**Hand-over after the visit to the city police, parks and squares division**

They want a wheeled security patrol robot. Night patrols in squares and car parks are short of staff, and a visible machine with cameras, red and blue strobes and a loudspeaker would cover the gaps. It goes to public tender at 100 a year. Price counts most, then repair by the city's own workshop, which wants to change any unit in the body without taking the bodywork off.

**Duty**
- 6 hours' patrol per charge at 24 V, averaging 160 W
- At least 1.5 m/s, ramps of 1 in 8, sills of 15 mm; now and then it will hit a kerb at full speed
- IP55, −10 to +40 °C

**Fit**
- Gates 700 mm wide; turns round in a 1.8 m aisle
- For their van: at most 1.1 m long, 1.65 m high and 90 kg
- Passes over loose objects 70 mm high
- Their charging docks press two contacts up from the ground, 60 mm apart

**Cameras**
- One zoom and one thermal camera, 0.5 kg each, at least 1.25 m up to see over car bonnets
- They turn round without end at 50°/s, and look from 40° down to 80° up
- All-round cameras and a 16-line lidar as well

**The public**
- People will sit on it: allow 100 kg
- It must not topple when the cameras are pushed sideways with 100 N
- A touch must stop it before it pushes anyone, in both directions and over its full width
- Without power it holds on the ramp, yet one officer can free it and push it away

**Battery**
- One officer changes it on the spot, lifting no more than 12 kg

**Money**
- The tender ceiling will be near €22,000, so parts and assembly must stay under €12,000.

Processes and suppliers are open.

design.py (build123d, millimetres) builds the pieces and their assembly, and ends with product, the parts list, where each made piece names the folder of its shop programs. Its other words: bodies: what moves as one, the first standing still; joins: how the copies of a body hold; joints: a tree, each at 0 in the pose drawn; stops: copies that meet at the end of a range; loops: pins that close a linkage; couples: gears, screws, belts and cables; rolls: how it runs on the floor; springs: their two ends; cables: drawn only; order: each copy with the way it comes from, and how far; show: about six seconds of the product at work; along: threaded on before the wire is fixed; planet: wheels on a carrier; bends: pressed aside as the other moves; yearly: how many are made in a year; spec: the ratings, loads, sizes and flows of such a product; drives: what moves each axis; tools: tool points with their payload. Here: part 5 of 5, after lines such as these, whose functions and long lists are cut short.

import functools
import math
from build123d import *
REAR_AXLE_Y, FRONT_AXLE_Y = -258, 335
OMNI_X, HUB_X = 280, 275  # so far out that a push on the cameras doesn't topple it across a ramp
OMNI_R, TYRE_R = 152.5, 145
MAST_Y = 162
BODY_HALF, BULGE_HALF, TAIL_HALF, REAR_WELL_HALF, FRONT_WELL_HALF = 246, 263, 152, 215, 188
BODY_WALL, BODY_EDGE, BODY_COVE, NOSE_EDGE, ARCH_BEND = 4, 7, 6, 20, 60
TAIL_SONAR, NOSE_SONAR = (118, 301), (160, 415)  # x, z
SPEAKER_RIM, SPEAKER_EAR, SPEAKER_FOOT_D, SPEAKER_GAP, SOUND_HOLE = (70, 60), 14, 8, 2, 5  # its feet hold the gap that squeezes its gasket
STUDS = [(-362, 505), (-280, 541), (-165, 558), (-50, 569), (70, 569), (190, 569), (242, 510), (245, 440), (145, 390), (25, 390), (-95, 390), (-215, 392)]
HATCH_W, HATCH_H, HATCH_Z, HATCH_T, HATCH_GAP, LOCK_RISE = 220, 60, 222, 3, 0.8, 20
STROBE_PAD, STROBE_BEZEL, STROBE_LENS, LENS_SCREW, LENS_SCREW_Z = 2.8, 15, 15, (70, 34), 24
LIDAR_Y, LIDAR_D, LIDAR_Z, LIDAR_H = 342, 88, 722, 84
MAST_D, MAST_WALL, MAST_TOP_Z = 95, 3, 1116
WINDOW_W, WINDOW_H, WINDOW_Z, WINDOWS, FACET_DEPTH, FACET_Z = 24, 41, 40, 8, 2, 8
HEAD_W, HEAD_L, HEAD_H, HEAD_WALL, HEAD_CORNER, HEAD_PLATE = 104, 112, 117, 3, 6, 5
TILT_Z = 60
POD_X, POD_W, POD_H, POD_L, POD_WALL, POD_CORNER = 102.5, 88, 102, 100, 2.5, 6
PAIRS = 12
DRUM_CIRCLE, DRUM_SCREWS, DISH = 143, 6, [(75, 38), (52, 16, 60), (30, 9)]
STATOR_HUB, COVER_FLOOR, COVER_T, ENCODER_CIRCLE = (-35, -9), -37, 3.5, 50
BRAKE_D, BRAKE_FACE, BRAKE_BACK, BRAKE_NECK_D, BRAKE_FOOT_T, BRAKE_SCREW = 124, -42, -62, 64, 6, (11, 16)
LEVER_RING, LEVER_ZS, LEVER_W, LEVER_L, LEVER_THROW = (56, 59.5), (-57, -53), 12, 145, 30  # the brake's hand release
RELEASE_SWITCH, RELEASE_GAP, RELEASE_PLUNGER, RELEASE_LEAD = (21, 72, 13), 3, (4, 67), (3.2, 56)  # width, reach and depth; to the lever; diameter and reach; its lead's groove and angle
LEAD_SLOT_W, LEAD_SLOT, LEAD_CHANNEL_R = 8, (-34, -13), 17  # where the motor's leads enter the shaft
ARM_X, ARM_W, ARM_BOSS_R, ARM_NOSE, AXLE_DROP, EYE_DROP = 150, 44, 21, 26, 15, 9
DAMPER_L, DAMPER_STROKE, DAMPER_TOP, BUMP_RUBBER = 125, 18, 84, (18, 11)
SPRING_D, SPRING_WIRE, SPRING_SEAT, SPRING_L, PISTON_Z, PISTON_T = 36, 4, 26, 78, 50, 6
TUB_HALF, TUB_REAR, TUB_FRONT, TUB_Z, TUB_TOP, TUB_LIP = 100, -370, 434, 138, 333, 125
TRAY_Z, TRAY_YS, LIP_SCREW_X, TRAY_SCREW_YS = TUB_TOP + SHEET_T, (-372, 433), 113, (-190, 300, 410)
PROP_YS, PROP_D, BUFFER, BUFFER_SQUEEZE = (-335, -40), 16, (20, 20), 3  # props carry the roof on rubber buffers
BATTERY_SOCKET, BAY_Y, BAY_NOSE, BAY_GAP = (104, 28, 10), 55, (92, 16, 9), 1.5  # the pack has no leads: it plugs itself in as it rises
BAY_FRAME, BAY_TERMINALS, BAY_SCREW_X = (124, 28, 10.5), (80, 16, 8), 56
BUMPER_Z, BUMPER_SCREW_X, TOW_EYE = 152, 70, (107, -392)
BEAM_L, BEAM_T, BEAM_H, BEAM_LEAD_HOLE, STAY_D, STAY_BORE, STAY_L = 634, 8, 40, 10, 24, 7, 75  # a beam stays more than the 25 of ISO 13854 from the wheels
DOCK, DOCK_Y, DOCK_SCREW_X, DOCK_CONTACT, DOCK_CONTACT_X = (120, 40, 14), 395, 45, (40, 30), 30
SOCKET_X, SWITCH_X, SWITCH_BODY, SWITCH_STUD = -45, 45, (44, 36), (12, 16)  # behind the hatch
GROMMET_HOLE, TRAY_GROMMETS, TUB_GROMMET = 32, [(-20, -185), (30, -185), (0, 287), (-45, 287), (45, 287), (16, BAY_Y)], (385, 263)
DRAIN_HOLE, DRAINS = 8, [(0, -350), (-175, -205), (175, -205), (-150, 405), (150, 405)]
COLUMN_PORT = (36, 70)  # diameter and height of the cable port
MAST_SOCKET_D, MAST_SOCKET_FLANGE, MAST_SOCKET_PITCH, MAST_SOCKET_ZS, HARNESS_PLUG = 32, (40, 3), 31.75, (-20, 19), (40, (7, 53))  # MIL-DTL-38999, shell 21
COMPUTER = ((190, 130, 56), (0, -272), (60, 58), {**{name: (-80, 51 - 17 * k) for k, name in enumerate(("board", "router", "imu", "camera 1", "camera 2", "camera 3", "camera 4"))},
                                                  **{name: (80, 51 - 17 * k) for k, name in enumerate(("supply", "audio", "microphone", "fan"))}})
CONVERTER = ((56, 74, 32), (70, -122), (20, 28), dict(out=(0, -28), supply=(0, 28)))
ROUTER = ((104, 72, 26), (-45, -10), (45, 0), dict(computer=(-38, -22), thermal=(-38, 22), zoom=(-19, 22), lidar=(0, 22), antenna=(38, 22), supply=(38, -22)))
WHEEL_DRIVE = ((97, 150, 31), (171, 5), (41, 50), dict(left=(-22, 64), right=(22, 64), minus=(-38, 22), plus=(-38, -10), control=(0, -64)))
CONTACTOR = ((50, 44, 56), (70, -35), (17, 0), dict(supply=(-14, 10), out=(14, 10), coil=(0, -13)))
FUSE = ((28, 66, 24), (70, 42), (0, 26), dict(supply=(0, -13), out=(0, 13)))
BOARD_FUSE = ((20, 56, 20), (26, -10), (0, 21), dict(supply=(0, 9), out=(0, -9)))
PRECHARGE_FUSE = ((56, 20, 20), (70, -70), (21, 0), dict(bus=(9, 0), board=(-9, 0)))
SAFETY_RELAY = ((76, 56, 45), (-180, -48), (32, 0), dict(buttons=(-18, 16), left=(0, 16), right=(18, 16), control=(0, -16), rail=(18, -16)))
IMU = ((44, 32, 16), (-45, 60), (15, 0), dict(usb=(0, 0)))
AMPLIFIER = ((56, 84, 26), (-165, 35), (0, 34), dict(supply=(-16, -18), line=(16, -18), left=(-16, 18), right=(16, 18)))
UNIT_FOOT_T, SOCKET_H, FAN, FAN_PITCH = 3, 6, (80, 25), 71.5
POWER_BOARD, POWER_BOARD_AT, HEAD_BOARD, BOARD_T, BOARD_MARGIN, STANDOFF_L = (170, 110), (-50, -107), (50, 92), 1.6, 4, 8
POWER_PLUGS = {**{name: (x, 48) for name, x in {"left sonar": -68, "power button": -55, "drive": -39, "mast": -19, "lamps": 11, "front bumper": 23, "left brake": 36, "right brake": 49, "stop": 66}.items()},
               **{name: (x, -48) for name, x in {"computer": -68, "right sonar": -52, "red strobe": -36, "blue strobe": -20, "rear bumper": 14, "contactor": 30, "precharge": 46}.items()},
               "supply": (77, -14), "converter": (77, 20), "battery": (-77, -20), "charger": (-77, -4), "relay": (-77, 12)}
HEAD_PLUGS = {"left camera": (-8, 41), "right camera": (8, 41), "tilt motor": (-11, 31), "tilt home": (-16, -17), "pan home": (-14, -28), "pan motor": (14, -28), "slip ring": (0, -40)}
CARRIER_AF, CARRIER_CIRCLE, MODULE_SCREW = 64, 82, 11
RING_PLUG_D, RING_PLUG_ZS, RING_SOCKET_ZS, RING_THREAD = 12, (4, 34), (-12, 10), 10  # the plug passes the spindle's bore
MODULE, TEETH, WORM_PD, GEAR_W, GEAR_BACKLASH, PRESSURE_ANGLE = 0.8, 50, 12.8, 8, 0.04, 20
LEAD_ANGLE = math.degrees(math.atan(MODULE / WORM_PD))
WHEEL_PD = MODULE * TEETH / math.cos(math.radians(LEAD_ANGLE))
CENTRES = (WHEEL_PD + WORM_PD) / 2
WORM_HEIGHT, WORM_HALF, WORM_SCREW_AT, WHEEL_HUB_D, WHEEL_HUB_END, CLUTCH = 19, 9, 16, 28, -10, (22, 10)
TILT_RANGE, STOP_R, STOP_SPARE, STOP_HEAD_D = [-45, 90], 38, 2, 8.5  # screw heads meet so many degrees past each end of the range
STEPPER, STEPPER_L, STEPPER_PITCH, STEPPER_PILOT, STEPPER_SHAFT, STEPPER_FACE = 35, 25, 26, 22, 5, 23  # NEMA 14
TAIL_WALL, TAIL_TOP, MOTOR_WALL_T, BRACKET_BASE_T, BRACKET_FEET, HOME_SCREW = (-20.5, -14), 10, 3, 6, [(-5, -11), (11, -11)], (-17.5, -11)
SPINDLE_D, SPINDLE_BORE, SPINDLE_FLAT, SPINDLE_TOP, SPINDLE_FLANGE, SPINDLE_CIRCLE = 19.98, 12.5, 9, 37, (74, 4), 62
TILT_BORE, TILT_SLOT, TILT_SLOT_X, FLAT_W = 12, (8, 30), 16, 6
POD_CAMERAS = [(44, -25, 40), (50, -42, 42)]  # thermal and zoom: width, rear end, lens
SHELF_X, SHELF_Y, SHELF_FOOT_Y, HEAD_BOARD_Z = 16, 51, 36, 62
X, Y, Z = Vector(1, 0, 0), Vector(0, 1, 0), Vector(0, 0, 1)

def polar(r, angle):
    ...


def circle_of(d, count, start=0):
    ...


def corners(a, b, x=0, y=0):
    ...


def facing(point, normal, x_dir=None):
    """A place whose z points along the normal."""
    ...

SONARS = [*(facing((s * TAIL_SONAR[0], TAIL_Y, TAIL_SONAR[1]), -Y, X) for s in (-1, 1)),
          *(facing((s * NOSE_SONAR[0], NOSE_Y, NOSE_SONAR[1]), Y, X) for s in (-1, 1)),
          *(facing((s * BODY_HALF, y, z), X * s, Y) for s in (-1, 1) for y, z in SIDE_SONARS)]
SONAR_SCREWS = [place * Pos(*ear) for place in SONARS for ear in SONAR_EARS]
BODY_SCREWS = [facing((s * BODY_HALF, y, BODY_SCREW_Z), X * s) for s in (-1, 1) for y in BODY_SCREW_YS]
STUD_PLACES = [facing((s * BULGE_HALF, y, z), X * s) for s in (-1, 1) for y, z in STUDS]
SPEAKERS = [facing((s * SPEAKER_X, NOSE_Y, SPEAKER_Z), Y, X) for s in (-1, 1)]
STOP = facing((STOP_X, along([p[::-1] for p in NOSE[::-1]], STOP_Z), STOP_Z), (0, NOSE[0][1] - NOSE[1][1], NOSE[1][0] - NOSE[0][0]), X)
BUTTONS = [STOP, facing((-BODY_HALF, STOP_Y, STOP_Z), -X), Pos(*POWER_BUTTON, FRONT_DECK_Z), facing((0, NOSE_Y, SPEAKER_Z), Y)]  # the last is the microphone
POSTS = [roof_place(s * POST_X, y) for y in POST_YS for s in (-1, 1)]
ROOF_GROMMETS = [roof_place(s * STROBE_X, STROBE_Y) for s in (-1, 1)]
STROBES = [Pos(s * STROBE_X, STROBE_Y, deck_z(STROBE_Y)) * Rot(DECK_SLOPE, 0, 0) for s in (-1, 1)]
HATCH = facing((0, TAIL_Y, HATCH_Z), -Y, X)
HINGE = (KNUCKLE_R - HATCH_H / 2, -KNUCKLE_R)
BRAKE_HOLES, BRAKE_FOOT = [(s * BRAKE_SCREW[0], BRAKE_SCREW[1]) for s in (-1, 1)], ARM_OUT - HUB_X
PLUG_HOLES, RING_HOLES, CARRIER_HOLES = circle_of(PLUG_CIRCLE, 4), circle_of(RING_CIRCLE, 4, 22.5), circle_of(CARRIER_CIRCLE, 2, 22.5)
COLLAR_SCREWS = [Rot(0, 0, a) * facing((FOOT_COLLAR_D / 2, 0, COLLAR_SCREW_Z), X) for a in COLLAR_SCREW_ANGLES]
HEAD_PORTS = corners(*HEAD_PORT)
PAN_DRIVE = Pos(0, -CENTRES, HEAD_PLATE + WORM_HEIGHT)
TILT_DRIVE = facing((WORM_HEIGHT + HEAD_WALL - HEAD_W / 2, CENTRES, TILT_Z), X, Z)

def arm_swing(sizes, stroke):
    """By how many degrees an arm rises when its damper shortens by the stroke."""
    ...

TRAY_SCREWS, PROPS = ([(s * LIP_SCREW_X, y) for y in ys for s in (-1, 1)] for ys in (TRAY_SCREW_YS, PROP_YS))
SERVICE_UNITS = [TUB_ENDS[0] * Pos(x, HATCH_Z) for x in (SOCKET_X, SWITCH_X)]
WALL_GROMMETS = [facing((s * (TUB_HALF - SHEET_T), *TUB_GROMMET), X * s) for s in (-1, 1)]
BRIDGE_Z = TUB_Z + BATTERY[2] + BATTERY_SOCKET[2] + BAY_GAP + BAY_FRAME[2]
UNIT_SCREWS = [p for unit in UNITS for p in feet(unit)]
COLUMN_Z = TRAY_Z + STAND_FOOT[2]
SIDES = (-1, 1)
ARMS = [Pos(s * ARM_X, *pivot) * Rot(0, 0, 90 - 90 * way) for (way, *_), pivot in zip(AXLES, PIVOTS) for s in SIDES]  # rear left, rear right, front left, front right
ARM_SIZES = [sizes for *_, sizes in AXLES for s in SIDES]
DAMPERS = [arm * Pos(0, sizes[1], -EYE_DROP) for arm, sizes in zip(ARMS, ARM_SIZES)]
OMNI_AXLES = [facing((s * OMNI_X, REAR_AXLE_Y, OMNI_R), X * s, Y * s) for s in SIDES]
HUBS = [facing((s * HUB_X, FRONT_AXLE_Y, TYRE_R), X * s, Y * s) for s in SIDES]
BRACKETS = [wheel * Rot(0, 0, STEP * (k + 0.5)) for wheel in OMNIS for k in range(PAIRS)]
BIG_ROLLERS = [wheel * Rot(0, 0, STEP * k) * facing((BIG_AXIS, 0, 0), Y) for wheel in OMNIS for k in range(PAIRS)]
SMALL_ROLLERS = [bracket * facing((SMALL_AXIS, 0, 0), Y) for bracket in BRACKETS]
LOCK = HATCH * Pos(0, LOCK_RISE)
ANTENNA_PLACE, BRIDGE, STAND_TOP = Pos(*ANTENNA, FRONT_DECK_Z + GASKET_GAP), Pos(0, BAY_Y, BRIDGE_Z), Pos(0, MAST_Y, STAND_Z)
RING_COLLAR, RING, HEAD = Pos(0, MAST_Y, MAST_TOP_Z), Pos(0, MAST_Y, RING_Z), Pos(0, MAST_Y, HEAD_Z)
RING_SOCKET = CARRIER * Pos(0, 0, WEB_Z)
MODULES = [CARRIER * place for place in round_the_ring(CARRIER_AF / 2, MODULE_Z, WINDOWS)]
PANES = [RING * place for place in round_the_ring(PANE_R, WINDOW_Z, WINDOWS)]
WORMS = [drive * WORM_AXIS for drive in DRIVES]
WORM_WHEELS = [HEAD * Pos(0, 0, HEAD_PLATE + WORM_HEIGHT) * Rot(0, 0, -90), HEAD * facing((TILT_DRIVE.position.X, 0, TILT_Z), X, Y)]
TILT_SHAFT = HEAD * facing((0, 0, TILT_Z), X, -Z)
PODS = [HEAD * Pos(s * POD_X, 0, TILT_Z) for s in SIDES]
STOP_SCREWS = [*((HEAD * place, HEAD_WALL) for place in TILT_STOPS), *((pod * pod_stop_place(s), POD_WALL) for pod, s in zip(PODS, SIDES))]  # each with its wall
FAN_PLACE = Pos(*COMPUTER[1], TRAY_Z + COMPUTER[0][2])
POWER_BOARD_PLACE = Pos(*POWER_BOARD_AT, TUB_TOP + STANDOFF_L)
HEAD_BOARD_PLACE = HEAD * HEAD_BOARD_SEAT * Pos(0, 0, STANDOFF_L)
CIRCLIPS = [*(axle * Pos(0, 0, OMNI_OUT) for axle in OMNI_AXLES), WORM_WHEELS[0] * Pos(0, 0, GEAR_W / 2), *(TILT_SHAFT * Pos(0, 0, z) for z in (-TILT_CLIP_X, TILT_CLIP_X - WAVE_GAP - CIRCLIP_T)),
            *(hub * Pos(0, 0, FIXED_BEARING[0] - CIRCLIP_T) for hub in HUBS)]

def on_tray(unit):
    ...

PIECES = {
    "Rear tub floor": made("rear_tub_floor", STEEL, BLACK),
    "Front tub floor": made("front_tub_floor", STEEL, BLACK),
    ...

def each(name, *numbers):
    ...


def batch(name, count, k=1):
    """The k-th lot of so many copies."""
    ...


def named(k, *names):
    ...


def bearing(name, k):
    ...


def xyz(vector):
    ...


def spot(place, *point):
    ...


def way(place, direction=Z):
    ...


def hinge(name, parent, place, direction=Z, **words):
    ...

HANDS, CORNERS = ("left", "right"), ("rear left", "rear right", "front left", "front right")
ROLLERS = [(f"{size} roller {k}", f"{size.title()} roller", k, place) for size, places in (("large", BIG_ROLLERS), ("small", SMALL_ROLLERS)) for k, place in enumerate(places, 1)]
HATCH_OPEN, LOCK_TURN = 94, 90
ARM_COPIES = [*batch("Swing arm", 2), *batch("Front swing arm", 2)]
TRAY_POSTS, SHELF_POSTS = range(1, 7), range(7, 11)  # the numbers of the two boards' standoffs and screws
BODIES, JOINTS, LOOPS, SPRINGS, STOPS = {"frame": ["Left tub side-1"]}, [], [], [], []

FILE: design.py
for k, (corner, arm, damper) in enumerate(zip(CORNERS, ARMS, DAMPERS), 1):
    link, body, rod = f"{corner} arm", f"{corner} damper", f"{corner} rod"
    strokes = [s * DAMPER_STROKE / 2 for s in SIDES]
    swings = [arm_swing(ARM_SIZES[k - 1], stroke) for stroke in strokes]
    BODIES[link] = [ARM_COPIES[k - 1], *named(k, "Damper pin", "Axle clamp"), *batch("Pivot bush", 2, k), *batch("Clamp screw", 4, k)]
    BODIES[body], BODIES[rod] = named(k, "Damper body", "Coil spring"), named(k, "Damper rod", "Bump rubber")
    JOINTS += [hinge(link, "frame", arm, X, range=swings), hinge(body, link, damper, X), {**hinge(rod, body, damper, -Z, range=strokes), "type": "slide"}]
    LOOPS.append({"between": [rod, "frame"], "at": spot(damper, 0, 0, DAMPER_L), "axis": xyz(X)})
    SPRINGS.append({"copy": f"Coil spring-{k}", "from": [body, spot(damper, 0, 0, SPRING_SEAT)], "to": [rod, spot(damper, 0, 0, SPRING_SEAT + SPRING_L)]})
    STOPS += [{"joint": link, "at": swing, "between": named(k, "Damper rod", "Damper body")} for swing in swings]
for k, (hand, omni, hub) in enumerate(zip(HANDS, OMNI_AXLES, HUBS), 1):
    BODIES[f"rear {hand} arm"] += [*named(k, "Stub axle", "Circlip"), *batch("Wheel bearing inner", 2, k)]
    BODIES[f"front {hand} arm"] += [*named(k, "Motor shaft", "Cable sleeve", "Key", "Brake coil", "Release switch", "Hub motor stator", "Stator circlip", "Encoder head", "Hub wave washer", "Drum bearing inner"),
                                    *batch("Encoder screw", 2, k), *batch("Brake screw", 2, k), f"Wheel bearing inner-{k + 4}", f"Circlip-{k + 5}"]
    BODIES[f"{hand} brake lever"] = named(k, "Brake lever")
    BODIES[f"{hand} omni wheel"] = [*named(k, "Omni hub", "Omni cap", "Cap trim"), *batch("Wheel bearing outer", 2, k), *batch("Cap screw", 3, k),
                                    *(copy for name in ("Roller bracket", "Bracket screw", "Large roller pin", "Small roller pin") for copy in batch(name, PAIRS, k))]
    BODIES[f"{hand} wheel"] = [*named(k, "Motor cover", "Bore circlip", "Motor seal", "Brake disc", "Motor drum", "Hub motor rotor", "Encoder ring", "Drum bearing outer", "Tyre", "Spoke face"),
                               *batch("Drum screw", DRUM_SCREWS, k), f"Wheel bearing outer-{k + 4}"]
    JOINTS += [{**hinge(f"{hand} omni wheel", f"rear {hand} arm", omni), "axis": xyz(-X)}, {**hinge(f"{hand} wheel", f"front {hand} arm", hub), "axis": xyz(-X)},
               hinge(f"{hand} brake lever", f"front {hand} arm", hub, range=[0, LEVER_THROW], holds_by=named(k, "Brake lever", "Brake coil"))]
    STOPS += [{"joint": f"{hand} brake lever", "at": end, "between": named(k, "Brake lever", "Brake coil")} for end in (0, LEVER_THROW)]
for name, piece, k, place in ROLLERS:
    BODIES[name] = named(k, f"{piece} core", f"{piece} tread")
    JOINTS.append(hinge(name, f"{HANDS[k > PAIRS]} omni wheel", place))
BODIES |= {  # the slip ring's rotor is taken round by its leads alone
    "pan": [*named(1, "Pan hub", "Head base", "Head sleeve", "Head lid", "Board shelf", "Head board", "Slip ring rotor"), *each("Standoff", *SHELF_POSTS), *each("Board screw", *SHELF_POSTS), *batch("Sleeve screw", 8), *batch("Cartridge screw", 8),
            *batch("Head gasket", 2), *batch("Gasket spacer", 8, 3),
            *(copy for name in ("Head bearing outer", "Pan hub screw", "Stepper screw", "Stop screw", "Stop nut") for copy in batch(name, 4)),
            *(copy for name in ("Shelf screw", "Worm bracket", "Pan drive screw", "Tilt drive screw", "Stepper motor", "Worm bearing outer", "Home switch", "Switch screw", "Bearing cartridge", "Tilt seal") for copy in batch(name, 2))],
    "tilt": [*named(1, "Tilt shaft", "Left pod", "Right pod", "Thermal camera", "Zoom camera", "Thermal window", "Zoom window", "Left shade", "Right shade", "Tilt wave washer"),
             *named(2, "Worm wheel", "Tolerance ring", "Home vane", "Vane set screw"), *each("Stop screw", 5, 6), *each("Stop nut", 5, 6),
             *each("Circlip", 4, 5), *batch("Head bearing inner", 2, 2), *batch("Pod screw", 16), *batch("Gasket spacer", 16), *batch("Camera screw", 4), *batch("Pod gasket", 4),
             *(copy for name in ("Pod hub screw", "Shade spacer", "Shade screw") for copy in batch(name, 8)),
             *(copy for name in ("Pod hub", "Pod set screw", "Camera mount", "Pod rear cover", "Pod front cover") for copy in batch(name, 2))],
    **{name: named(k, "Worm", "Worm set screw", "Worm bearing inner", "Stepper shaft") for k, name in enumerate(("pan worm", "tilt worm"), 1)},
    "hatch": named(1, "Hatch", "Lock barrel", "Lock nut"), "lock": named(1, "Lock plug", "Lock cam", "Lock screw"), "fan": ["Fan rotor-1"]}
JOINTS += [hinge("pan", "frame", HEAD), hinge("tilt", "pan", TILT_SHAFT, range=TILT_RANGE), hinge("pan worm", "pan", WORMS[0]), hinge("tilt worm", "pan", WORMS[1]), hinge("fan", "frame", FAN_PLACE),
           hinge("hatch", "frame", HATCH * Pos(0, *HINGE), X, range=[0, HATCH_OPEN], after={"lock": LOCK_TURN}, holds_by=["Lock cam-1", "Hatch frame-1"]),
           hinge("lock", "hatch", LOCK, range=[0, LOCK_TURN], holds_by=["Lock plug-1", "Lock barrel-1"])]
STOPS.append({"joint": "hatch", "at": HATCH_OPEN, "between": ["Hatch-1", "Body shell-1"]})


def joined(how, firsts, seconds):
    """Joins the first copies to the second, in equal lots."""
    return [[first, seconds[k * len(seconds) // len(firsts)], how] for k, first in enumerate(firsts)]


TUB, TUB_SIDES, BODY = ["Rear tub floor-1", "Front tub floor-1"], ["Left tub side-1", "Right tub side-1"], ["Body shell-1"]
BRACKET_COPIES, CARRIER_COPIES = batch("Roller bracket", 2 * PAIRS), batch("Body carrier", 4)
FOOT_COPIES, PROP_COPIES = ([*batch(f"Rear {name}", 2), *batch(f"Front {name}", 2)] for name in ("deck foot", "prop"))
STUD_COPIES, SOCKET_COPIES = (batch(name, len(STUD_PLACES)) for name in ("Panel stud", "Stud socket"))
TRAY_RUBBERS = [*batch("Grommet", 2 + len(TRAY_GROMMETS))[2:], *batch("Tray drain", len(DRAINS))]
JOINS = [
    *([copy, side, "weld"] for side in TUB_SIDES for copy in (*TUB, "Connector bridge-1", *batch("Damper bar", 2))),  # MIG; the aluminium below is TIG welded
    *joined("weld", batch("Pivot boss", 4), TUB_SIDES), *joined("weld", batch("Strap lug", 4), TUB_SIDES), ["Tow lug-1", TUB[0], "weld"],
    *joined("weld", CARRIER_COPIES, TUB_SIDES), *joined("weld", ["Stand foot-1", "Stand top-1"], ["Stand column-1"]), *joined("weld", ["Mast flange-1", "Mast plug-1"], ["Mast tube-1"]),
    *joined("press", batch("Clinch nut M5", 10), TUB_SIDES), *joined("press", batch("Clinch nut M6", 4), TUB_SIDES),
    *joined("press", each("Clinch nut M5", 11, 12, 13, 14), CARRIER_COPIES), *joined("press", batch("Clinch nut M6", 4, 2), TUB), *joined("press", batch("Clinch nut M4", len(UNIT_SCREWS)), ["Tray-1"]),
    *joined("press", each("Standoff", *TRAY_POSTS), ["Tray-1"]), *joined("press", each("Standoff", *SHELF_POSTS), ["Board shelf-1"]),
    *joined("press", batch("Pivot bush", 8), ARM_COPIES), *joined("press", batch("Damper pin", 4), ARM_COPIES), *joined("press", batch("Small roller pin", 2 * PAIRS), BRACKET_COPIES),
    *joined("press", batch("Large roller pin", 2 * PAIRS), [BRACKET_COPIES[k - 1 + PAIRS * (k % PAIRS == 0)] for k in range(2 * PAIRS)]),
    *joined("press", batch("Wheel bearing outer", 4), batch("Omni hub", 2)), *joined("press", batch("Wheel bearing inner", 4), batch("Stub axle", 2)),  # the inner rings are only a push fit
    *joined("press", [*each("Wheel bearing outer", 5, 6)], batch("Motor cover", 2)), *joined("press", batch("Motor seal", 2), batch("Motor cover", 2)),
    *joined("press", batch("Drum bearing outer", 2), batch("Motor drum", 2)),
    *(join for copies in (each("Wheel bearing inner", 5, 6), batch("Drum bearing inner", 2), batch("Key", 2)) for join in joined("press", copies, batch("Motor shaft", 2))),  # these inner rings likewise
    *joined("press", batch("Tyre", 2), batch("Motor drum", 2)),
    *joined("press", batch("Head bearing outer", 4), ["Pan hub-1", "Pan hub-1", *batch("Bearing cartridge", 2)]), *joined("press", batch("Tilt seal", 2), batch("Bearing cartridge", 2)),
    *joined("glue", batch("Worm bearing outer", 2), batch("Worm bracket", 2)), *joined("glue", batch("Worm bearing inner", 2), batch("Worm", 2)),  # bonded, to take the worm's thrust both ways
    *joined("press", batch("Tolerance ring", 2), batch("Worm wheel", 2)), *joined("press", batch("Tolerance ring", 2), ["Pan spindle-1", "Tilt shaft-1"]),
    ["Pan seal-1", "Ring housing-1", "press"], ["Collar O-ring-1", "Foot collar-1", "press"], *joined("press", batch("Blanking plug", 2), ["Lidar pedestal-1"]),
    *joined("press", batch("Dock contact", 2), ["Dock block-1"]),  # they come moulded into their block
    *joined("press", batch("Post insert", 4), [*batch("Rear post", 2), *batch("Front post", 2)]),  # knurled, and melted in with a hot tip
    *([f"{piece} tread-{k}", f"{piece} core-{k}", "overmould"] for _, piece, k, _ in ROLLERS),
    *joined("glue", [*batch("Rear post", 2), *batch("Front post", 2)], ["Top cover-1"]), *joined("glue", ["Hatch frame-1", *batch("Panel gasket", 2)], BODY),
    *joined("glue", batch("Speaker gasket", 2), batch("Speaker", 2)), ["Antenna gasket-1", "Antenna-1", "glue"],
    *joined("glue", STUD_COPIES, batch("Side panel", 2)), *joined("glue", [*batch("Camera window", 4), *batch("Lamp window", 4)], ["Ring housing-1"]),
    *joined("glue", ["Thermal window-1", "Zoom window-1"], batch("Pod front cover", 2)), *joined("glue", batch("Cap trim", 2), batch("Omni cap", 2)),
    *joined("glue", batch("Cable sleeve", 2), batch("Motor shaft", 2)), *joined("glue", batch("Hatch pin", 2), ["Hatch frame-1"]),
    *(join for name in ("Hub motor rotor", "Encoder ring") for join in joined("glue", batch(name, 2), batch("Motor drum", 2))),
    ["Lidar cap-1", "Lidar top-1", "glue"], ["Collar gasket-1", "Foot collar-1", "glue"], ["Slip ring-1", "Pan spindle-1", "glue"],
    ["Deck plate-1", "Top cover-1", "glue"], *joined("glue", FOOT_COPIES, ["Deck plate-1"]), *joined("glue", batch("Splash apron", 2), BODY), ["Roof kerb-1", "Body shell-1", "glue"], ["Port liner-1", "Stand column-1", "glue"], ["Lead seal-1", "Body shell-1", "press"],
    *joined("snap", STUD_COPIES, SOCKET_COPIES), *joined("snap", SOCKET_COPIES, BODY), *joined("snap", batch("Grommet", 2), TUB_SIDES), *joined("snap", TRAY_RUBBERS, ["Tray-1"]), *joined("press", batch("Roof grommet", 2), BODY),
    *joined("snap", batch("Circlip", len(CIRCLIPS)), [*batch("Stub axle", 2), "Pan spindle-1", "Tilt shaft-1", "Tilt shaft-1", *batch("Motor shaft", 2)]),
    *joined("snap", batch("Stator circlip", 2), batch("Motor shaft", 2)), *joined("snap", batch("Bore circlip", 2), batch("Motor cover", 2))]


# ---------------------------------------------------------------- cables
def cable(d, colour, points, bodies="frame"):
    """Runs straight from point to point and rounds each corner."""
    points = [Vector(point) for point in points]
    bodies = [bodies] * len(points) if isinstance(bodies, str) else bodies
    ways = [(b - a).normalized() for a, b in zip(points, points[1:])]
    through = [[bodies[0], xyz(points[0]), xyz(ways[0])]]
    for body, point, before, after in zip(bodies[1:], points[1:], ways, ways[1:]):
        back = max(3.3 * d * math.tan(math.radians(before.get_angle(after)) / 2), 2)
        through += [[body, xyz(point - before * back), xyz(before)], [body, xyz(point + after * back), xyz(after)]]
    return {"d": d, "finish": f"{colour} rubber", "through": [*through, [bodies[-1], xyz(points[-1]), xyz(ways[-1])]]}


def over(start, rise, *rest):
    """Straight up or down to a lane so high above the tray, along it, and straight to the last point."""
    return [start, *((*tuple(point)[:2], TRAY_Z + rise) for point in (start, *rest)), rest[-1]]


def socket(unit, name):
    return (on_tray(unit) * Pos(*unit[3][name], unit[0][2] + SOCKET_H)).position


def plug(name):
    board, plugs = (POWER_BOARD_PLACE, POWER_PLUGS) if name in POWER_PLUGS else (HEAD_BOARD_PLACE, HEAD_PLUGS)
    return (board * Pos(*plugs[name], BOARD_T)).position


def through_tray(k, x, y, z):
    return Vector(TRAY_GROMMETS[k][0] + x, TRAY_GROMMETS[k][1] + y, z)


def motor_cables(k):
    """Three phases of 2.5 mm2 and the encoder's lead leave by the hollow shaft, hang in a loop beside the tub and enter it by a grommet. The leads of the brake and its switch join them there."""
    hub, s, arm = HUBS[k], SIDES[k], f"front {HANDS[k]} arm"
    for u, v in corners(1.6, 1.6):
        encoder, z = u > 0 and v > 0, -14.3 + 1.4 * v
        start = [(u, -18, STATOR_HUB[1]), (u, -14.5, z - 2.5)] if encoder else [(u, -LEAD_CHANNEL_R, z)]
        inside = [spot(hub, *point) for point in (*start, (u, v, z - LEAD_CHANNEL_R - v), (u, v, TUB_HALF + 8 - HUB_X))]
        beside = [Vector(s * x, y + u, z + v) for x, y, z in ((TUB_HALF + 12, FRONT_AXLE_Y + 70, TYRE_R + 20), (TUB_HALF + 24, *TUB_GROMMET), (TUB_HALF / 2, *TUB_GROMMET))]
        round_column = [] if k else [(BY_COLUMN + 35 + u, MAST_Y + 75 + u)]
        rest = over(through_tray(3 + k, s * v, u, TUB_GROMMET[1] - 15), 70 + 10 * k + v, *round_column, socket(WHEEL_DRIVE, HANDS[k]) + Vector(u, -v))
        yield cable(*((2.5, "grey") if encoder else (3, "orange")), [*inside, *beside, *rest], [arm] * len(inside) + ["frame"] * (len(beside) + len(rest)))
    inside = [spot(hub, 0, BRAKE_NECK_D / 2 + rise, BRAKE_FOOT + 5) for rise in (0, 25)]
    beside = [Vector(s * x, TUB_GROMMET[0] - 7, TUB_GROMMET[1]) for x in (ARM_X, TUB_HALF / 3)]
    rest = over(through_tray(3 + k, -s * 8, 0, TUB_GROMMET[1] - 15), 120, (s * BY_COLUMN, MAST_Y + 50), (s * BY_COLUMN, MAST_Y - 50), plug(f"{HANDS[k]} brake"))
    yield cable(3, "black", [*inside, *beside, *rest], [arm] * len(inside) + ["frame"] * (len(beside) + len(rest)))
    groove, by_neck = BRAKE_BACK + RELEASE_LEAD[0] / 2, BRAKE_NECK_D / 2 + 2
    inside = [spot(hub, *polar(r, RELEASE_LEAD[1]), z) for r, z in ((BRAKE_D / 2, groove), (by_neck, groove), (by_neck, BRAKE_FOOT - 3))]
    beside = [Vector(s * x, TUB_GROMMET[0], TUB_GROMMET[1] - 7) for x in (ARM_X - 10, TUB_HALF / 2 + 8)]
    rest = over(through_tray(3 + k, s * 8, 0, TUB_GROMMET[1] - 22), 108 + 4 * k, (-BY_COLUMN - 35, MAST_Y + 75), socket(SAFETY_RELAY, HANDS[k]))
    yield cable(3, "yellow", [*inside, *beside, *rest], [arm] * len(inside) + ["frame"] * (len(beside) + len(rest)))


def sonar_cables(k):
    """A chain down one side: tail, flank, flank, nose."""
    tail, rear, front, nose = SONARS[k], SONARS[4 + 2 * k], SONARS[5 + 2 * k], SONARS[2 + k]
    back = lambda place, pin, out=0: Vector(spot(place, 0, pin * 8, -BODY_WALL - 12 - out))
    yield cable(2.5, "grey", [back(tail, 1), *over(back(tail, 1, 9), 100, (SIDES[k] * (LIP_SCREW_X + 22), PROP_YS[0]), plug(f"{HANDS[k]} sonar"))])
    yield cable(2.5, "grey", [back(tail, -1), *over(back(tail, -1, 13), 64, back(rear, -1, 100))[:-1], back(rear, -1)])
    yield cable(2.5, "grey", [back(rear, 1), back(rear, 1, 20), back(front, 1, 20), back(front, 1)])
    yield cable(2.5, "grey", [back(front, -1), back(front, -1, BODY_HALF - BODY_WALL - 12 - NOSE_SONAR[0]), back(nose, 1, 14), back(nose, 1)])


def down_the_mast(d, colour, top, x, y, rise, end):
    """One lead down to the plug at the mast's foot, and one from its socket out of the column's port."""
    port = COLUMN_Z + COLUMN_PORT[1] - y
    yield cable(d, colour, [*top, spot(STAND_TOP, x, y, HARNESS_PLUG[1][1])])
    yield cable(d, colour, [spot(STAND_TOP, x, y, MAST_SOCKET_ZS[0]), (x, MAST_Y + y, port), (x, MAST_Y - MAST_D, port), (end.X, end.Y, TRAY_Z + rise), end])


def head_cable(d, name, *points, moving=0):
    """From a part in the head to its plug; the first points may turn with the tilt shaft."""
    points = [*(spot(HEAD, *point) for point in points), plug(name) - Y * 18, plug(name)]
    return cable(d, "black", points, ["tilt"] * moving + ["pan"] * (len(points) - moving))


def camera_cable(k):
    s, x = SIDES[k], TILT_SLOT_X + 5 * SIDES[k]
    return head_cable(2.5, f"{HANDS[k]} camera", (s * (POD_X - POD_CAMERAS[k][0] / 2), 0, TILT_Z), (x, 0, TILT_Z), (x, 0, TILT_Z + 19), (x, -22, TILT_Z + 26), (x, -22, TILT_Z + 45), moving=3)


def terminal(x, y=0, z=BRIDGE_Z + BAY_TERMINALS[2]):
    """On the bay's connector, or straight above it."""
    return Vector(x, BAY_Y + y, z)


UNDER_TRAY, BY_COLUMN, BY_PROP, BUMPER_WAY = TUB_TOP - 28, MAST_D / 2 + 15, (-60, 10), BUMPER_Z + 2
CHARGER_X, DOCK_X, PLUS_X, SIGNAL_X, MINUS_X = -33, -17, *(TRAY_GROMMETS[5][0] + x for x in (-6, 0, 6))
SWITCH_POLES = [[spot(SERVICE_UNITS[1], x, 0, z) for z in (-SWITCH_BODY[1] - SWITCH_STUD[1], -80)] for x in (SWITCH_STUD[0], -SWITCH_STUD[0])]
CABLES = [
    cable(6, "red", over(terminal(PLUS_X), 105, socket(FUSE, "supply"))),
    cable(6, "red", [*SWITCH_POLES[0], *over(through_tray(1, 3, -8, HATCH_Z), 117, socket(FUSE, "out"))]),
    cable(6, "red", [*SWITCH_POLES[1], *over(through_tray(1, -7, 4, HATCH_Z), 93, socket(CONTACTOR, "supply"))]),
    cable(6, "red", over(socket(CONTACTOR, "out"), 93, socket(WHEEL_DRIVE, "plus"))),
    cable(6, "black", over(terminal(MINUS_X), 80, socket(WHEEL_DRIVE, "minus"))),
    cable(3, "red", over(socket(CONTACTOR, "supply") + X * 4.5, 80, socket(BOARD_FUSE, "supply"))),
    cable(3, "red", over(socket(BOARD_FUSE, "out"), 52, plug("supply") + Y * 2.5)),
    cable(3, "black", over(terminal(SIGNAL_X, -6), 72, plug("supply") - Y * 2.5)),
    cable(3, "grey", over(terminal(SIGNAL_X, 6), 136, plug("battery"))),
    *(cable(4.5, colour, [spot(SERVICE_UNITS[0], 3 * s, 0, -36), spot(SERVICE_UNITS[0], 3 * s, 0, -60), (SOCKET_X + 3 * s, TUB_REAR + 100, UNDER_TRAY), terminal(CHARGER_X + 3 * s, z=UNDER_TRAY), terminal(CHARGER_X + 3 * s)])
      for s, colour in zip(SIDES, ("black", "red"))),
    cable(3, "grey", [spot(SERVICE_UNITS[0], 0, -5, -36), spot(SERVICE_UNITS[0], 0, -5, -80), *over(through_tray(0, 5, 5, HATCH_Z - 5), 55, plug("charger"))]),
    *(cable(5, colour, [(3 * s, DOCK_Y, TUB_Z), (3 * s, DOCK_Y, UNDER_TRAY), (DOCK_X + 3 * s, DOCK_Y - 70, UNDER_TRAY), terminal(DOCK_X + 3 * s, z=UNDER_TRAY), terminal(DOCK_X + 3 * s)])
      for s, colour in zip(SIDES, ("black", "red"))),
    *motor_cables(0), *motor_cables(1),
    cable(5, "grey", over(socket(WHEEL_DRIVE, "control"), 124, (0, -85), plug("drive"))),
    cable(3, "black", over(socket(CONTACTOR, "coil"), 86, plug("contactor"))),
    cable(3, "red", over(socket(PRECHARGE_FUSE, "bus"), 79, socket(CONTACTOR, "out") + X * 4.5)),
    cable(2.5, "red", over(plug("precharge"), 58, socket(PRECHARGE_FUSE, "board"))),
    cable(4.5, "yellow", [spot(STOP, 0, 0, -36), spot(STOP, 0, 0, -70), spot(BUTTONS[1], -4, 0, -80), spot(BUTTONS[1], -4, 0, -36)]),

    cable(4.5, "yellow", [spot(BUTTONS[1], 4, 0, -36), spot(BUTTONS[1], 4, 0, -60), socket(SAFETY_RELAY, "buttons") + Z * 100, socket(SAFETY_RELAY, "buttons")]),
    cable(4, "yellow", over(socket(SAFETY_RELAY, "rail"), 142, (-60, -85), plug("stop"))),
    cable(3, "yellow", over(socket(SAFETY_RELAY, "control"), 72, plug("relay"))),
    cable(3, "yellow", [(0, TUB_REAR - STAY_L - BEAM_T, BUMPER_WAY), (0, TUB_REAR + 40, BUMPER_WAY), *over(through_tray(0, -5, -3, BUMPER_WAY), 45, plug("rear bumper"))]),
    cable(3, "yellow", [(0, TUB_FRONT + STAY_L + BEAM_T, BUMPER_WAY), (0, TUB_FRONT - 14, BUMPER_WAY), (25, DOCK_Y, BUMPER_WAY),
                        *over(through_tray(2, 5, -8, BUMPER_WAY), 130, (BY_COLUMN, MAST_Y + 40), (BY_COLUMN, MAST_Y - 40), plug("front bumper"))]),
    cable(3, "grey", over(spot(BUTTONS[2], 0, 0, -36), 125, BY_PROP, plug("power button"))),
    *(cable(3, "black", over(spot(place, 0, 0, STROBE_PAD), 150, plug(f"{colour} strobe"))) for colour, place in zip(("red", "blue"), STROBES)),
    *sonar_cables(0), *sonar_cables(1),
    cable(4, "black", over(plug("converter"), 65, socket(CONVERTER, "supply"))),
    cable(4, "black", over(socket(CONVERTER, "out") + X * 3, 85, socket(COMPUTER, "supply"))),
    cable(3, "black", over(socket(CONVERTER, "out") - X * 3, 72, socket(ROUTER, "supply"))),
    cable(3, "grey", over(socket(COMPUTER, "board"), 82, plug("computer"))),
    cable(5, "blue", over(socket(COMPUTER, "router"), 108, socket(ROUTER, "computer"))),
    cable(3, "grey", over(socket(COMPUTER, "imu"), 116, socket(IMU, "usb"))),
    cable(2, "black", [socket(COMPUTER, "fan"), socket(COMPUTER, "fan") + Z * 14, spot(FAN_PLACE, FAN[0] / 2, 0, SOCKET_H + 14)]),
    *(cable(3, "black", [spot(place, 0, 0, -BODY_WALL - SPEAKER_GAP - 34), spot(place, 0, 0, -90), (-2 * BY_COLUMN, MAST_Y + 90, TRAY_Z + 135 + 2 * s), socket(AMPLIFIER, hand) + Z * 100, socket(AMPLIFIER, hand)])
      for s, hand, place in zip(SIDES, HANDS, SPEAKERS)),
    cable(3, "black", over(socket(CONVERTER, "out") + Y * 3, 78, BY_PROP, socket(AMPLIFIER, "supply"))),
    cable(3, "grey", over(socket(COMPUTER, "audio"), 100, BY_PROP, socket(AMPLIFIER, "line"))),
    cable(3, "grey", [spot(BUTTONS[3], 0, 0, -36), *over(spot(BUTTONS[3], 0, 0, -56), 145, (BY_COLUMN + 15, MAST_Y + 50), socket(COMPUTER, "microphone"))]),
    cable(3, "black", over(spot(ANTENNA_PLACE, 0, 0, -16), 160, socket(ROUTER, "antenna"))),
    cable(5, "blue", over((0, LIDAR_Y, LIDAR_Z), 170, (-BY_COLUMN, MAST_Y + 50), (-BY_COLUMN, MAST_Y - 50), socket(ROUTER, "lidar"))),
    cable(6, "black", [spot(HEAD, 0, 0, SPINDLE_TOP - 19), spot(RING_SOCKET, 0, 0, RING_PLUG_ZS[1])]),
    *(lead for (x, y), colour, end in zip(circle_of(5.2, 3), ("black", "blue", "blue"), (plug("mast"), socket(ROUTER, "thermal"), socket(ROUTER, "zoom")))
      for lead in down_the_mast(4, colour, [spot(RING_SOCKET, x, y, RING_SOCKET_ZS[0])], x, y, 76, end)),
    *(lead for k, place in enumerate(MODULES)
      for lead in down_the_mast(2.5, ("grey", "black")[k % 2], [spot(place), spot(place, 0, 0, 12 - CARRIER_AF / 2)], *polar(12, 360 * k / WINDOWS), 90 + k,
                                plug("lamps") + X * (k // 2 - 1.5) * 2.5 if k % 2 else socket(COMPUTER, f"camera {k // 2 + 1}"))),
    head_cable(2.5, "slip ring", (0, 0, SPINDLE_TOP + 2.5), (0, 0, SPINDLE_TOP + 11), (SHELF_X, 23.4, SPINDLE_TOP + 11)),
    head_cable(2.5, "pan motor", (SHELF_X + HEAD_PLUGS["pan motor"][0], STEPPER / 2 - CENTRES, HEAD_BOARD_Z + HEAD_PLUGS["pan motor"][1])),
    head_cable(2.5, "tilt motor", (TILT_DRIVE.position.X + STEPPER / 2, 23.4, HEAD_BOARD_Z + HEAD_PLUGS["tilt motor"][1])),
    head_cable(1.5, "pan home", spot(PAN_DRIVE, HOME_SCREW[0], HOME_SCREW[1] + 39, 12), (HOME_SCREW[0], 12, HEAD_PLATE + WORM_HEIGHT + 12)),
    head_cable(1.5, "tilt home", spot(TILT_DRIVE, HOME_SCREW[0], CENTRES - 23.4, 12)),
    camera_cable(0), camera_cable(1)]


# ---------------------------------------------------------------- order of assembly
def fit(copies, direction=None, travel=30, **words):
    step = {"put": [copies] if isinstance(copies, str) else copies, **words}
    return step if direction is None else {**step, "from": xyz(direction), "travel": travel}


def group(name, steps, direction=None, travel=30, **words):
    """Built aside, then fitted as one."""
    return [{"group": name, "steps": steps}, fit(f"@{name}", direction, travel, **words)]


def one_by_one(copies, places, direction=Z, travel=30):
    return [fit(copy, way(place, direction), travel) for copy, place in zip(copies, places)]


def from_below(copies, places, direction=Z, travel=30):
    """Into the shell through its open floor."""
    return [fit(copy, path=[xyz(Vector(way(place, direction)) * travel), xyz(Z * -500)]) for copy, place in zip(copies, places)]


def under_the_head(copies, holes):
    return [fit(copy, path=[xyz(Z * -35), xyz(Vector(hole) * 3)]) for copy, hole in zip(copies, holes)]


def tub_side_steps(k):
    out = X * SIDES[k - 1]
    carriers = (step for n in (2 * k - 1, 2 * k) for step in group(f"carrier {n}", [fit(f"Body carrier-{n}"), fit(f"Clinch nut M5-{n + 10}", -out, 20)], out))
    return [fit(TUB_SIDES[k - 1]), fit([*batch("Clinch nut M5", 5, k), *batch("Clinch nut M6", 2, k)], -Z, 20), fit(batch("Pivot boss", 2, k), out), fit(batch("Strap lug", 2, k), out), *carriers]


def tub_floor_steps(k):
    return [fit(TUB[k - 1]), fit(batch("Clinch nut M6", 2, k + 2), Z)]


def gasket_steps(gasket, lot, direction, travel=30):
    return [fit(gasket, direction, travel), fit(batch("Gasket spacer", 4, lot), direction, travel)]


def arm_steps(k):
    out = X * SIDES[(k - 1) % 2]
    bushes = one_by_one(batch("Pivot bush", 2, k), [ARMS[k - 1] * facing((0, 0, 0), X * s) for s in SIDES])
    arm = [fit(ARM_COPIES[k - 1]), *bushes, fit(named(k, "Damper body", "Damper rod", "Bump rubber", "Coil spring"), Z, 40), fit(f"Damper pin-{k}", out, 50)]
    return [*group(f"arm {k}", arm, out, 70), fit(named(k, "Pivot washer", "Damper washer"), out), fit(named(k, "Pivot screw", "Damper screw"), out, 40)]


def roller_steps(size, k, direction, travel):
    return group(f"{size} roller {k}", [fit(f"{size} roller core-{k}"), fit(f"{size} roller tread-{k}", in_place="poured")], direction, travel)  # the rubber is pressed and cured on its core


def omni_steps(k):
    """Forks and rollers are slipped together into two half rings, and the hub is screwed to them.
    The hub is built on the press first: the inboard bearing onto the axle by its inner ring, the hub onto its outer ring, then the outboard bearing by both rings."""
    out, first, half = X * SIDES[k - 1], PAIRS * (k - 1) + 1, PAIRS // 2
    axis = lambda n: Vector(way(BIG_ROLLERS[n - 1]))

    def fork(n, direction=None):
        steps = [fit(f"Roller bracket-{n}"), *roller_steps("Small", n, way(BRACKETS[n - 1], X), 50), fit(f"Small roller pin-{n}", way(SMALL_ROLLERS[n - 1]), 50)]
        return group(f"fork {n}", steps, direction, 40)

    def roller(n, direction):
        return [fit(f"Large roller pin-{n}", direction), *roller_steps("Large", n, direction, 50)]

    def chain(start):
        return [*fork(start), *(step for n in range(start + 1, start + half) for step in (*roller(n, axis(n)), *fork(n, axis(n))))]

    across = axis(first + half)
    hub = [fit(f"Stub axle-{k}"), fit(bearing("Wheel", 2 * k - 1), out, 60), fit(f"Omni hub-{k}", out, 60), fit(bearing("Wheel", 2 * k), out), fit(f"Circlip-{k}", out)]
    return [*chain(first), *roller(first + half, across), *group(f"half ring {k}", [*chain(first + half), *roller(first, -across)], across, 60),
            *group(f"omni hub {k}", hub, -out, 60), fit(batch("Bracket screw", PAIRS, k), out, 50),
            fit(f"Omni cap-{k}", out, 40), fit(batch("Cap screw", 3, k), out, 50), fit(f"Cap trim-{k}", out)]


def motor_steps(k):
    out = X * SIDES[k - 1]
    cover = [fit(f"Motor cover-{k}"), fit(bearing("Wheel", k + 4), out, 40), fit(f"Bore circlip-{k}", out)]
    drum = [fit(f"Motor drum-{k}"), fit(bearing("Drum", k), -out, 50), fit(named(k, "Encoder ring", "Hub motor rotor"), -out, 50)]
    return [fit(f"Motor shaft-{k}"), fit(f"Cable sleeve-{k}", -out, 90), fit(f"Key-{k}", Z), *(fit(copy, out, 70) for copy in named(k, "Hub motor stator", "Stator circlip", "Encoder head", "Hub wave washer")),
            fit(batch("Encoder screw", 2, k), out), *group(f"motor cover {k}", cover, -out, 130), fit(f"Circlip-{k + 5}", -out, 110), fit(f"Motor seal-{k}", -out, 110),
            *group(f"drum {k}", drum, out, 60), fit(f"Tyre-{k}", out, 70), fit(f"Spoke face-{k}", out, 50), fit(batch("Drum screw", DRUM_SCREWS, k), -out, 70)]


def wheel_steps(k):
    n, out = (k - 1) % 2 + 1, X * SIDES[(k - 1) % 2]
    brake = [fit(named(n, "Brake coil", "Brake disc", "Brake lever", "Release switch"), out), fit(batch("Brake screw", 2, n), out, 60)] if k > 2 else []
    return [*brake, *group(f"wheel {k}", (omni_steps, motor_steps)[k > 2](n), out, 110), fit(f"Axle clamp-{k}", -Z), fit(batch("Clamp screw", 4, k), -Z)]


def prop_steps(k):
    return group(f"prop {k}", [fit(PROP_COPIES[k - 1]), fit(f"Prop stud-{k}", -Z), fit(f"Roof buffer-{k}", Z)], Z)


def bumper_steps(k):
    """The rear one, then the front one."""
    out = Y * SIDES[k - 1]
    bumper = [fit(f"Bumper beam-{k}"), fit(f"Bumper-{k}", out), fit(batch("Beam screw", 2, k), -out)]
    return [fit(batch("Bumper stay", 2, k), out), *group(f"bumper {k}", bumper, out), fit(batch("Stay screw", 2, k), -out, 100)]


def stop_steps(k, way_out):
    """The nut comes through the housing's open end."""
    out = way(STOP_SCREWS[k - 1][0])
    return [fit(f"Stop screw-{k}", out), fit(f"Stop nut-{k}", path=[xyz(Vector(out) * -10), xyz(way_out)])]


def worm_wheel_steps(k, direction, travel, **words):
    return group(f"worm wheel {k}", [fit(f"Worm wheel-{k}"), fit(f"Tolerance ring-{k}", way(WORM_WHEELS[k - 1], -Z))], direction, travel, **words)


def worm_drive_steps(k):
    motor, screw_side = Vector(way(WORMS[k - 1])), way(WORMS[k - 1], X)
    rotor = [fit(named(k, "Stepper motor", "Stepper shaft")), fit(f"Worm-{k}", -motor), fit(f"Worm set screw-{k}", screw_side)]
    return [fit(f"Worm bracket-{k}"), fit(bearing("Worm", k), motor, 50), *group(f"stepper {k}", rotor, motor, 50), fit(batch("Stepper screw", 2, k), -motor, 10)]


def pod_steps(k):
    hand, camera, out = HANDS[k - 1].title(), ("Thermal", "Zoom")[k - 1], X * SIDES[k - 1]
    pod = [fit(f"{hand} pod-1"), fit(f"Pod hub-{k}", path=[xyz(out * 10), xyz(Y * -90)]), fit(batch("Pod hub screw", 4, k), -out), *stop_steps(k + 4, Y * -30), fit(f"Camera mount-{k}", Y, 90), fit(f"{camera} camera-1", Y, 110),
           fit(batch("Camera screw", 2, k), -Z, 40), *gasket_steps(f"Pod gasket-{2 * k}", 2 * k, Y), *group(f"pod front {k}", [fit(f"Pod front cover-{k}"), fit(f"{camera} window-1", -Y)], Y), fit(batch("Pod screw", 4, 2 * k), Y),
           fit(batch("Shade spacer", 2, 2 * k - 1), out), fit(batch("Shade spacer", 2, 2 * k), Z), fit(f"{hand} shade-1", Z, 50), fit(batch("Shade screw", 2, 2 * k - 1), out), fit(batch("Shade screw", 2, 2 * k), Z)]
    return [*group(f"pod {k}", pod, out), fit(f"Pod set screw-{k}", -Y, 60), *gasket_steps(f"Pod gasket-{2 * k - 1}", 2 * k - 1, -Y),
            fit(f"Pod rear cover-{k}", -Y), fit(batch("Pod screw", 4, 2 * k - 1), -Y)]


def cartridge_steps(k):
    out = X * SIDES[k - 1]
    return [*group(f"cartridge {k}", [fit(f"Bearing cartridge-{k}"), fit(bearing("Head", k + 2), -out), fit(f"Tilt seal-{k}", out)], out, 45), fit(batch("Cartridge screw", 4, k), out)]


DECK_UP, POST_COPIES = Vector(way(STROBES[0])), [*batch("Rear post", 2), *batch("Front post", 2)]
WHEEL_LEAD = round(math.pi * WHEEL_PD / math.tan(math.radians(LEAD_ANGLE)))
TRAY_STEPS = [fit("Tray-1"), fit([*each("Standoff", *TRAY_POSTS), *batch("Clinch nut M4", len(UNIT_SCREWS))], -Z), fit(TRAY_RUBBERS, Z),
              fit(named(1, "Computer", "Converter", "Router", "Wheel drive", "Contactor", "Main fuse", "Board fuse", "Precharge fuse", "Safety relay", "Inertial unit", "Amplifier", "Power board"), Z, 80), fit(batch("Unit screw", len(UNIT_SCREWS)), Z, 80),
              fit(named(1, "Fan", "Fan rotor"), Z), fit([*batch("Fan screw", 4), *each("Board screw", *TRAY_POSTS)], Z, 80)]
HATCH_STEPS = [fit("Hatch frame-1"), fit("Hatch-1", -Y), *(fit(f"Hatch pin-{k}", X * s, 45) for k, s in enumerate(SIDES, 1)), fit(named(1, "Lock barrel", "Lock plug"), -Y),
               *(fit(copy, Y) for copy in named(1, "Lock nut", "Lock cam", "Lock screw"))]
COVER_STEPS = [fit("Top cover-1"), fit("Deck plate-1", -Z, 90), fit(POST_COPIES + FOOT_COPIES, -Z, 90), *one_by_one(batch("Post insert", 4), POSTS, -Z),
               *one_by_one(batch("Rubber mount", 4, 2), POSTS, -Z), fit(batch("Strobe pad", 2), DECK_UP),
               *(fit(named(1, f"{colour} strobe", f"{colour} strobe lens"), DECK_UP) for colour in ("Red", "Blue")), fit(batch("Lens screw", 8), DECK_UP), fit(batch("Strobe screw", 4), -DECK_UP)]
SONAR_COPIES = batch("Ultrasonic sensor", len(SONARS))
BODY_STEPS = [fit(BODY),
              *(step for k in (1, 2) for step in group(f"speaker {k}", [fit(f"Speaker-{k}"), fit(f"Speaker gasket-{k}", Y)], -Y)), fit(batch("Speaker screw", 4), Y),
              *one_by_one([*batch("Stop button", 2), "Power button-1", "Microphone-1"], BUTTONS, Z, 50),
              *from_below(each("Panel nut", 3, 4), BUTTONS, -Z, 125), *one_by_one(each("Panel nut", 5, 6), BUTTONS[2:], -Z, 45),
              *(fit(f"Splash apron-{k}", path=[xyz(X * s * (TAIL_HALF - BULGE_HALF)), xyz(Z * -250)]) for k, s in enumerate(SIDES, 1)),
              *one_by_one(SONAR_COPIES, SONARS), *one_by_one(batch("Sensor screw", len(SONAR_SCREWS)), SONAR_SCREWS),
              *group("antenna", [fit(named(1, "Antenna", "Antenna ring")), fit("Antenna gasket-1", -Z)], Z), fit(batch("Antenna screw", 6), Z), *group("hatch", HATCH_STEPS, Y),
              fit("Roof kerb-1", Z), *one_by_one(batch("Roof grommet", 2), ROOF_GROMMETS), *group("top cover", COVER_STEPS, Z, 100),
              *(fit(f"Post screw-{k}", path=[way(post, Z * -30), xyz(X * math.copysign(80, -post.position.X)), xyz(Z * -500)]) for k, post in enumerate(POSTS, 1))]
PANEL_STEPS = [step for k, s in enumerate(SIDES, 1) for step in (fit([f"Panel gasket-{k}", *batch("Stud socket", len(STUDS), k)], X * s),
                                                                *group(f"side panel {k}", [fit(f"Side panel-{k}"), fit(batch("Panel stud", len(STUDS), k), X * -s)], X * s))]
BELLY_STEPS = [fit("Belly plate-1"), fit("Battery-1", Z), fit(batch("Battery screw", 4), -Z)]
BATTERY_WAY = [xyz(Z * (6 - TUB_Z)), xyz(Y * 30), xyz(X * 420)]
CARRIER_STEPS = [fit("Camera carrier-1"), fit("Head socket-1", Z, 60), fit("Head socket nut-1", -Z, 40), *one_by_one(batch("Ring camera", 4), MODULES[0::2]), *one_by_one(batch("Ring lamp", 4), MODULES[1::2]),
                 *(fit(batch("Module screw", 2, k), way(place)) for k, place in enumerate(MODULES, 1))]
RING_STEPS = [fit("Ring housing-1"), *one_by_one(batch("Camera window", 4), PANES[0::2]), *one_by_one(batch("Lamp window", 4), PANES[1::2]), fit("Pan seal-1", Z),
              fit("Pan spindle-1", -Z, 130), fit(batch("Spindle screw", 4), -Z, 80)]
HEAD_BASE_STEPS = [fit("Head base-1"), *group("pan hub", [fit("Pan hub-1"), fit(bearing("Head", 1), -Z), fit("Bearing spacer-1", Z), fit(bearing("Head", 2), Z)], -Z), fit(batch("Pan hub screw", 4), Z),
                   *group("shelf", [fit("Board shelf-1"), fit(each("Standoff", *SHELF_POSTS), Y)], Z), fit(batch("Shelf screw", 2), Z, 110), fit("Head board-1", -Y, 100), fit(each("Board screw", *SHELF_POSTS), -Y, 100),
                   *group("pan drive", worm_drive_steps(1), Z, 110), fit(batch("Pan drive screw", 2), -Z)]
SLEEVE_STEPS = [fit("Head sleeve-1"), *(step for k in range(1, 5) for step in stop_steps(k, Z * 110)),
                *group("tilt drive", [*worm_drive_steps(2), fit("Home switch-2", X), fit("Switch screw-2", X)], path=[xyz(X * 20), xyz(Z * 80)]), fit(batch("Tilt drive screw", 2), -X)]
TILT_STEPS = [fit("Tilt shaft-1"), fit("Home vane-2", -X, 80), fit("Vane set screw-2", Z), *worm_wheel_steps(2, -X, 80), fit("Circlip-4", -X, 40), fit("Circlip-5", X, 40), fit("Tilt wave washer-1", X, 40)]
LIDAR_STEPS = [fit("Lidar pedestal-1"), fit(named(1, "Lidar", "Lidar top"), Z), fit(batch("Lidar screw", 4), -Z, 110), fit("Lidar cap-1", Z)]
HEAD_STEPS = [*RING_STEPS, *group("head base", HEAD_BASE_STEPS, Z, 60), fit("Bearing spacer-2", Z, 40), *worm_wheel_steps(1, Z, 40, lead=WHEEL_LEAD, at=spot(HEAD)),
              fit("Circlip-3", Z), fit("Home vane-1", Z), fit("Vane set screw-1", X, 60), fit(named(1, "Slip ring", "Slip ring rotor"), Z), fit("Home switch-1", Z), fit("Switch screw-1", Z),
              *gasket_steps("Head gasket-1", 5, Z, 120), *group("head sleeve", SLEEVE_STEPS, Z, 120), *under_the_head(batch("Sleeve screw", 4), HEAD_PORTS),
              *group("tilt shaft", TILT_STEPS, -X, 140, lead=WHEEL_LEAD, at=spot(TILT_SHAFT)), *cartridge_steps(1), *cartridge_steps(2),
              *gasket_steps("Head gasket-2", 6, Z), fit("Head lid-1", Z), fit(batch("Sleeve screw", 4, 2), Z), *pod_steps(1), *pod_steps(2)]
ORDER = [
    *tub_side_steps(1), *group("rear floor", tub_floor_steps(1), X), *group("front floor", tub_floor_steps(2), X), fit("Connector bridge-1", X),
    *group("right side", tub_side_steps(2), X), fit(batch("Damper bar", 2), X, 430), fit("Tow lug-1", -Z),
    fit(batch("Pivot shaft", 2), X, 430), fit(batch("Pivot set screw", 4), -Z), fit("Tow eye-1", -Z), fit("Tow nut-1", Z), fit("Bay connector-1", -Z, 160), fit(batch("Bay screw", 2), Z, 70),
    *one_by_one(batch("Grommet", 2), WALL_GROMMETS), *one_by_one(batch("Rubber mount", 4), BODY_SCREWS),
    fit("Charging socket-1", -Y, 50), fit(["Main switch-1", "Panel nut-1"], Y, 50), fit("Panel nut-2", -Y),
    *(step for k in (1, 2) for step in bumper_steps(k)),
    fit(["Dock block-1", *batch("Dock contact", 2)], -Z), fit(batch("Dock screw", 2), Z, 210),
    *(step for k in range(1, 5) for step in arm_steps(k)),
    *group("tray", TRAY_STEPS, Z), fit(batch("Tray screw", len(TRAY_SCREWS)), Z), *(step for k in range(1, 5) for step in prop_steps(k)),
    *group("stand", [fit("Stand foot-1"), fit("Stand column-1", Z), fit("Stand top-1", Z), fit("Port liner-1", -Y)], Z, 100), fit(batch("Stand screw", 4), Z),
    fit("Mast socket-1", Z), fit(batch("Mast socket screw", 4), Z),
    *(step for k in range(1, 5) for step in wheel_steps(k)),
    *group("body", BODY_STEPS, Z, 500), *one_by_one(batch("Body screw", 4), BODY_SCREWS),
    fit("Lead seal-1", Z), *group("lidar", LIDAR_STEPS, Z), fit(batch("Pedestal screw", 2), Z, 70), fit(batch("Blanking plug", 2), Z),
    fit("Harness plug-1", Z), *group("mast", [fit("Mast flange-1"), fit("Mast tube-1", Z), fit("Mast plug-1", Z)], Z, 60), fit(batch("Mast screw", 6), Z, 50),
    *group("foot collar", [fit("Foot collar-1"), fit("Collar O-ring-1", Z), fit("Collar gasket-1", -Z)], Z, 600), *one_by_one(batch("Collar set screw", len(COLLAR_SCREWS)), COLLAR_SCREWS),
    fit("Ring collar-1", Z), fit(batch("Collar screw", 4), Z, 40), *group("camera carrier", CARRIER_STEPS, Z), fit(batch("Carrier screw", 2), Z, 90),
    fit("Head plug-1", Z, 45), *group("head", HEAD_STEPS, Z, 90), *under_the_head(batch("Ring screw", 4), RING_HOLES),
    *PANEL_STEPS, *group("belly", BELLY_STEPS, path=BATTERY_WAY), fit(batch("Belly screw", 4), -Z)]

product = {
    "name": "Outdoor wheeled security patrol robot",
    "yearly": 100,
    "pieces": PIECES,
    "bodies": BODIES,
    "joins": JOINS,
    "joints": JOINTS,
    "stops": STOPS,
    "loops": LOOPS,
    "springs": SPRINGS,
    "bends": [named(k, "Bump rubber", "Damper body") for k in range(1, 5)],
    "couples": [{"follows": "pan worm", "drive": "pan", "ratio": TEETH, "between": named(1, "Worm", "Worm wheel"), "planet": True},
                {"follows": "tilt worm", "drive": "tilt", "ratio": -TEETH, "between": named(2, "Worm", "Worm wheel")}],
    "rolls": {"along": xyz(Y), "wheels": [*([f"{hand} wheel", f"Tyre-{k}"] for k, hand in enumerate(HANDS, 1)),
                                          *([f"{hand} omni wheel", *batch("Large roller tread", PAIRS, k), *batch("Small roller tread", PAIRS, k)] for k, hand in enumerate(HANDS, 1))]},
    "drives": [*({"joint": f"{hand} wheel", "by": named(k, "Hub motor stator", "Hub motor rotor"), "rated": 14, "peak": 30, "speed": 680, "brake": True} for k, hand in enumerate(HANDS, 1)),
               *({"joint": axis, "by": named(k, "Stepper motor", "Stepper shaft"), "rated": 1.5, "peak": 2.4, "speed": speed} for k, (axis, speed) in enumerate((("pan", 60), ("tilt", 40)), 1))],
    "tools": [{"on": f"{hand.title()} pod-1", "at": spot(pod, 0, POD_L / 2, 0), "payload_kg": 0.5} for hand, pod in zip(HANDS, PODS)],
    # Rails. 24 V, 60 A: battery, fuse, isolator, then the contactor to the wheel drive (motors, encoders) and a 15 A fuse to the power board.
    # The pack plugs itself into the bay's connector, which dock and charging socket reach by single cores of 6 and 4 mm2.
    # By its CAN lead it tells the controller which port is live, the charge current, its charge and its temperature.
    # The power board's controller stays awake and, at the power button, switches two rails: 24 V 7 A to the converter, and one that feeds, each behind its fuse,
    # the stop rail; 24 V 2 A up the mast and through the slip ring to the head board's logic, home switches and two cameras; strobes and ring lamps.
    # 5 V 0.5 A feeds the two chains of ultrasonic sensors.
    # 12 V 10 A from the converter: computer (fan, microphone, inertial unit, four ring cameras), amplifier (speakers) and router (lidar, antenna, a port for each head camera).
    # The stop rail, 24 V 4 A, feeds the safety relay. Each of its two channels runs through a contact of both stop buttons and of both brakes' release switches;
    # it finds a short between them, and closes again only when the power button is pressed. So the robot cannot drive with a brake lever open.
    # Its first output feeds the contactor's coil, the precharge, one safe torque off input of the drive and, by a way of its own in the slip ring, the stepper drivers;
    # its second the other safe torque off input; its third both brake coils, which then discharge through a 33 V clamp and close within 0.05 s.
    # The board measures the drive's bus through a 1 A fuse beside the contactor, closes the contactor only once that is precharged, and finds a welded contact.
    # Each bumper holds a direction limit input of the drive: pressed, it brakes the wheels and bars that direction, and the robot can back off.
    # A plug in the charging socket opens the feed of both, and so bars both directions. The foam stops the robot from 0.3 m/s: it reverses no faster, watched by the tail's sensors.
    # The mast's leads part at a connector in its foot, and the slip ring's at one in the camera ring.
    "cables": CABLES,  # they end in plugs and are tied to tray and tub, and those in the mast and of the ultrasonic sensors have slack to reach their sockets; small plugs, ties and slack are left out
    "order": ORDER,
    "show": [{"light": True, "seconds": 0.5}, {"move": {"roll": 900}, "seconds": 1.5}, {"move": {"pan": 60, "tilt": 30}, "seconds": 1}, {"move": {"pan": 150, "tilt": -40}, "seconds": 1.8},
             {"move": {"roll": 0, "pan": 0, "tilt": 0}, "seconds": 2}],
    "spec": {"grams": 70000,
             "volts": 24, "watts": 160, "run_hours": 6,  # the mean on patrol, with the brakes held open at half their voltage
             "ip": 55},  # with sealant in the metal joints of ring, head and pods, under their countersunk screws, and round the leads in grommets and motor shafts
}
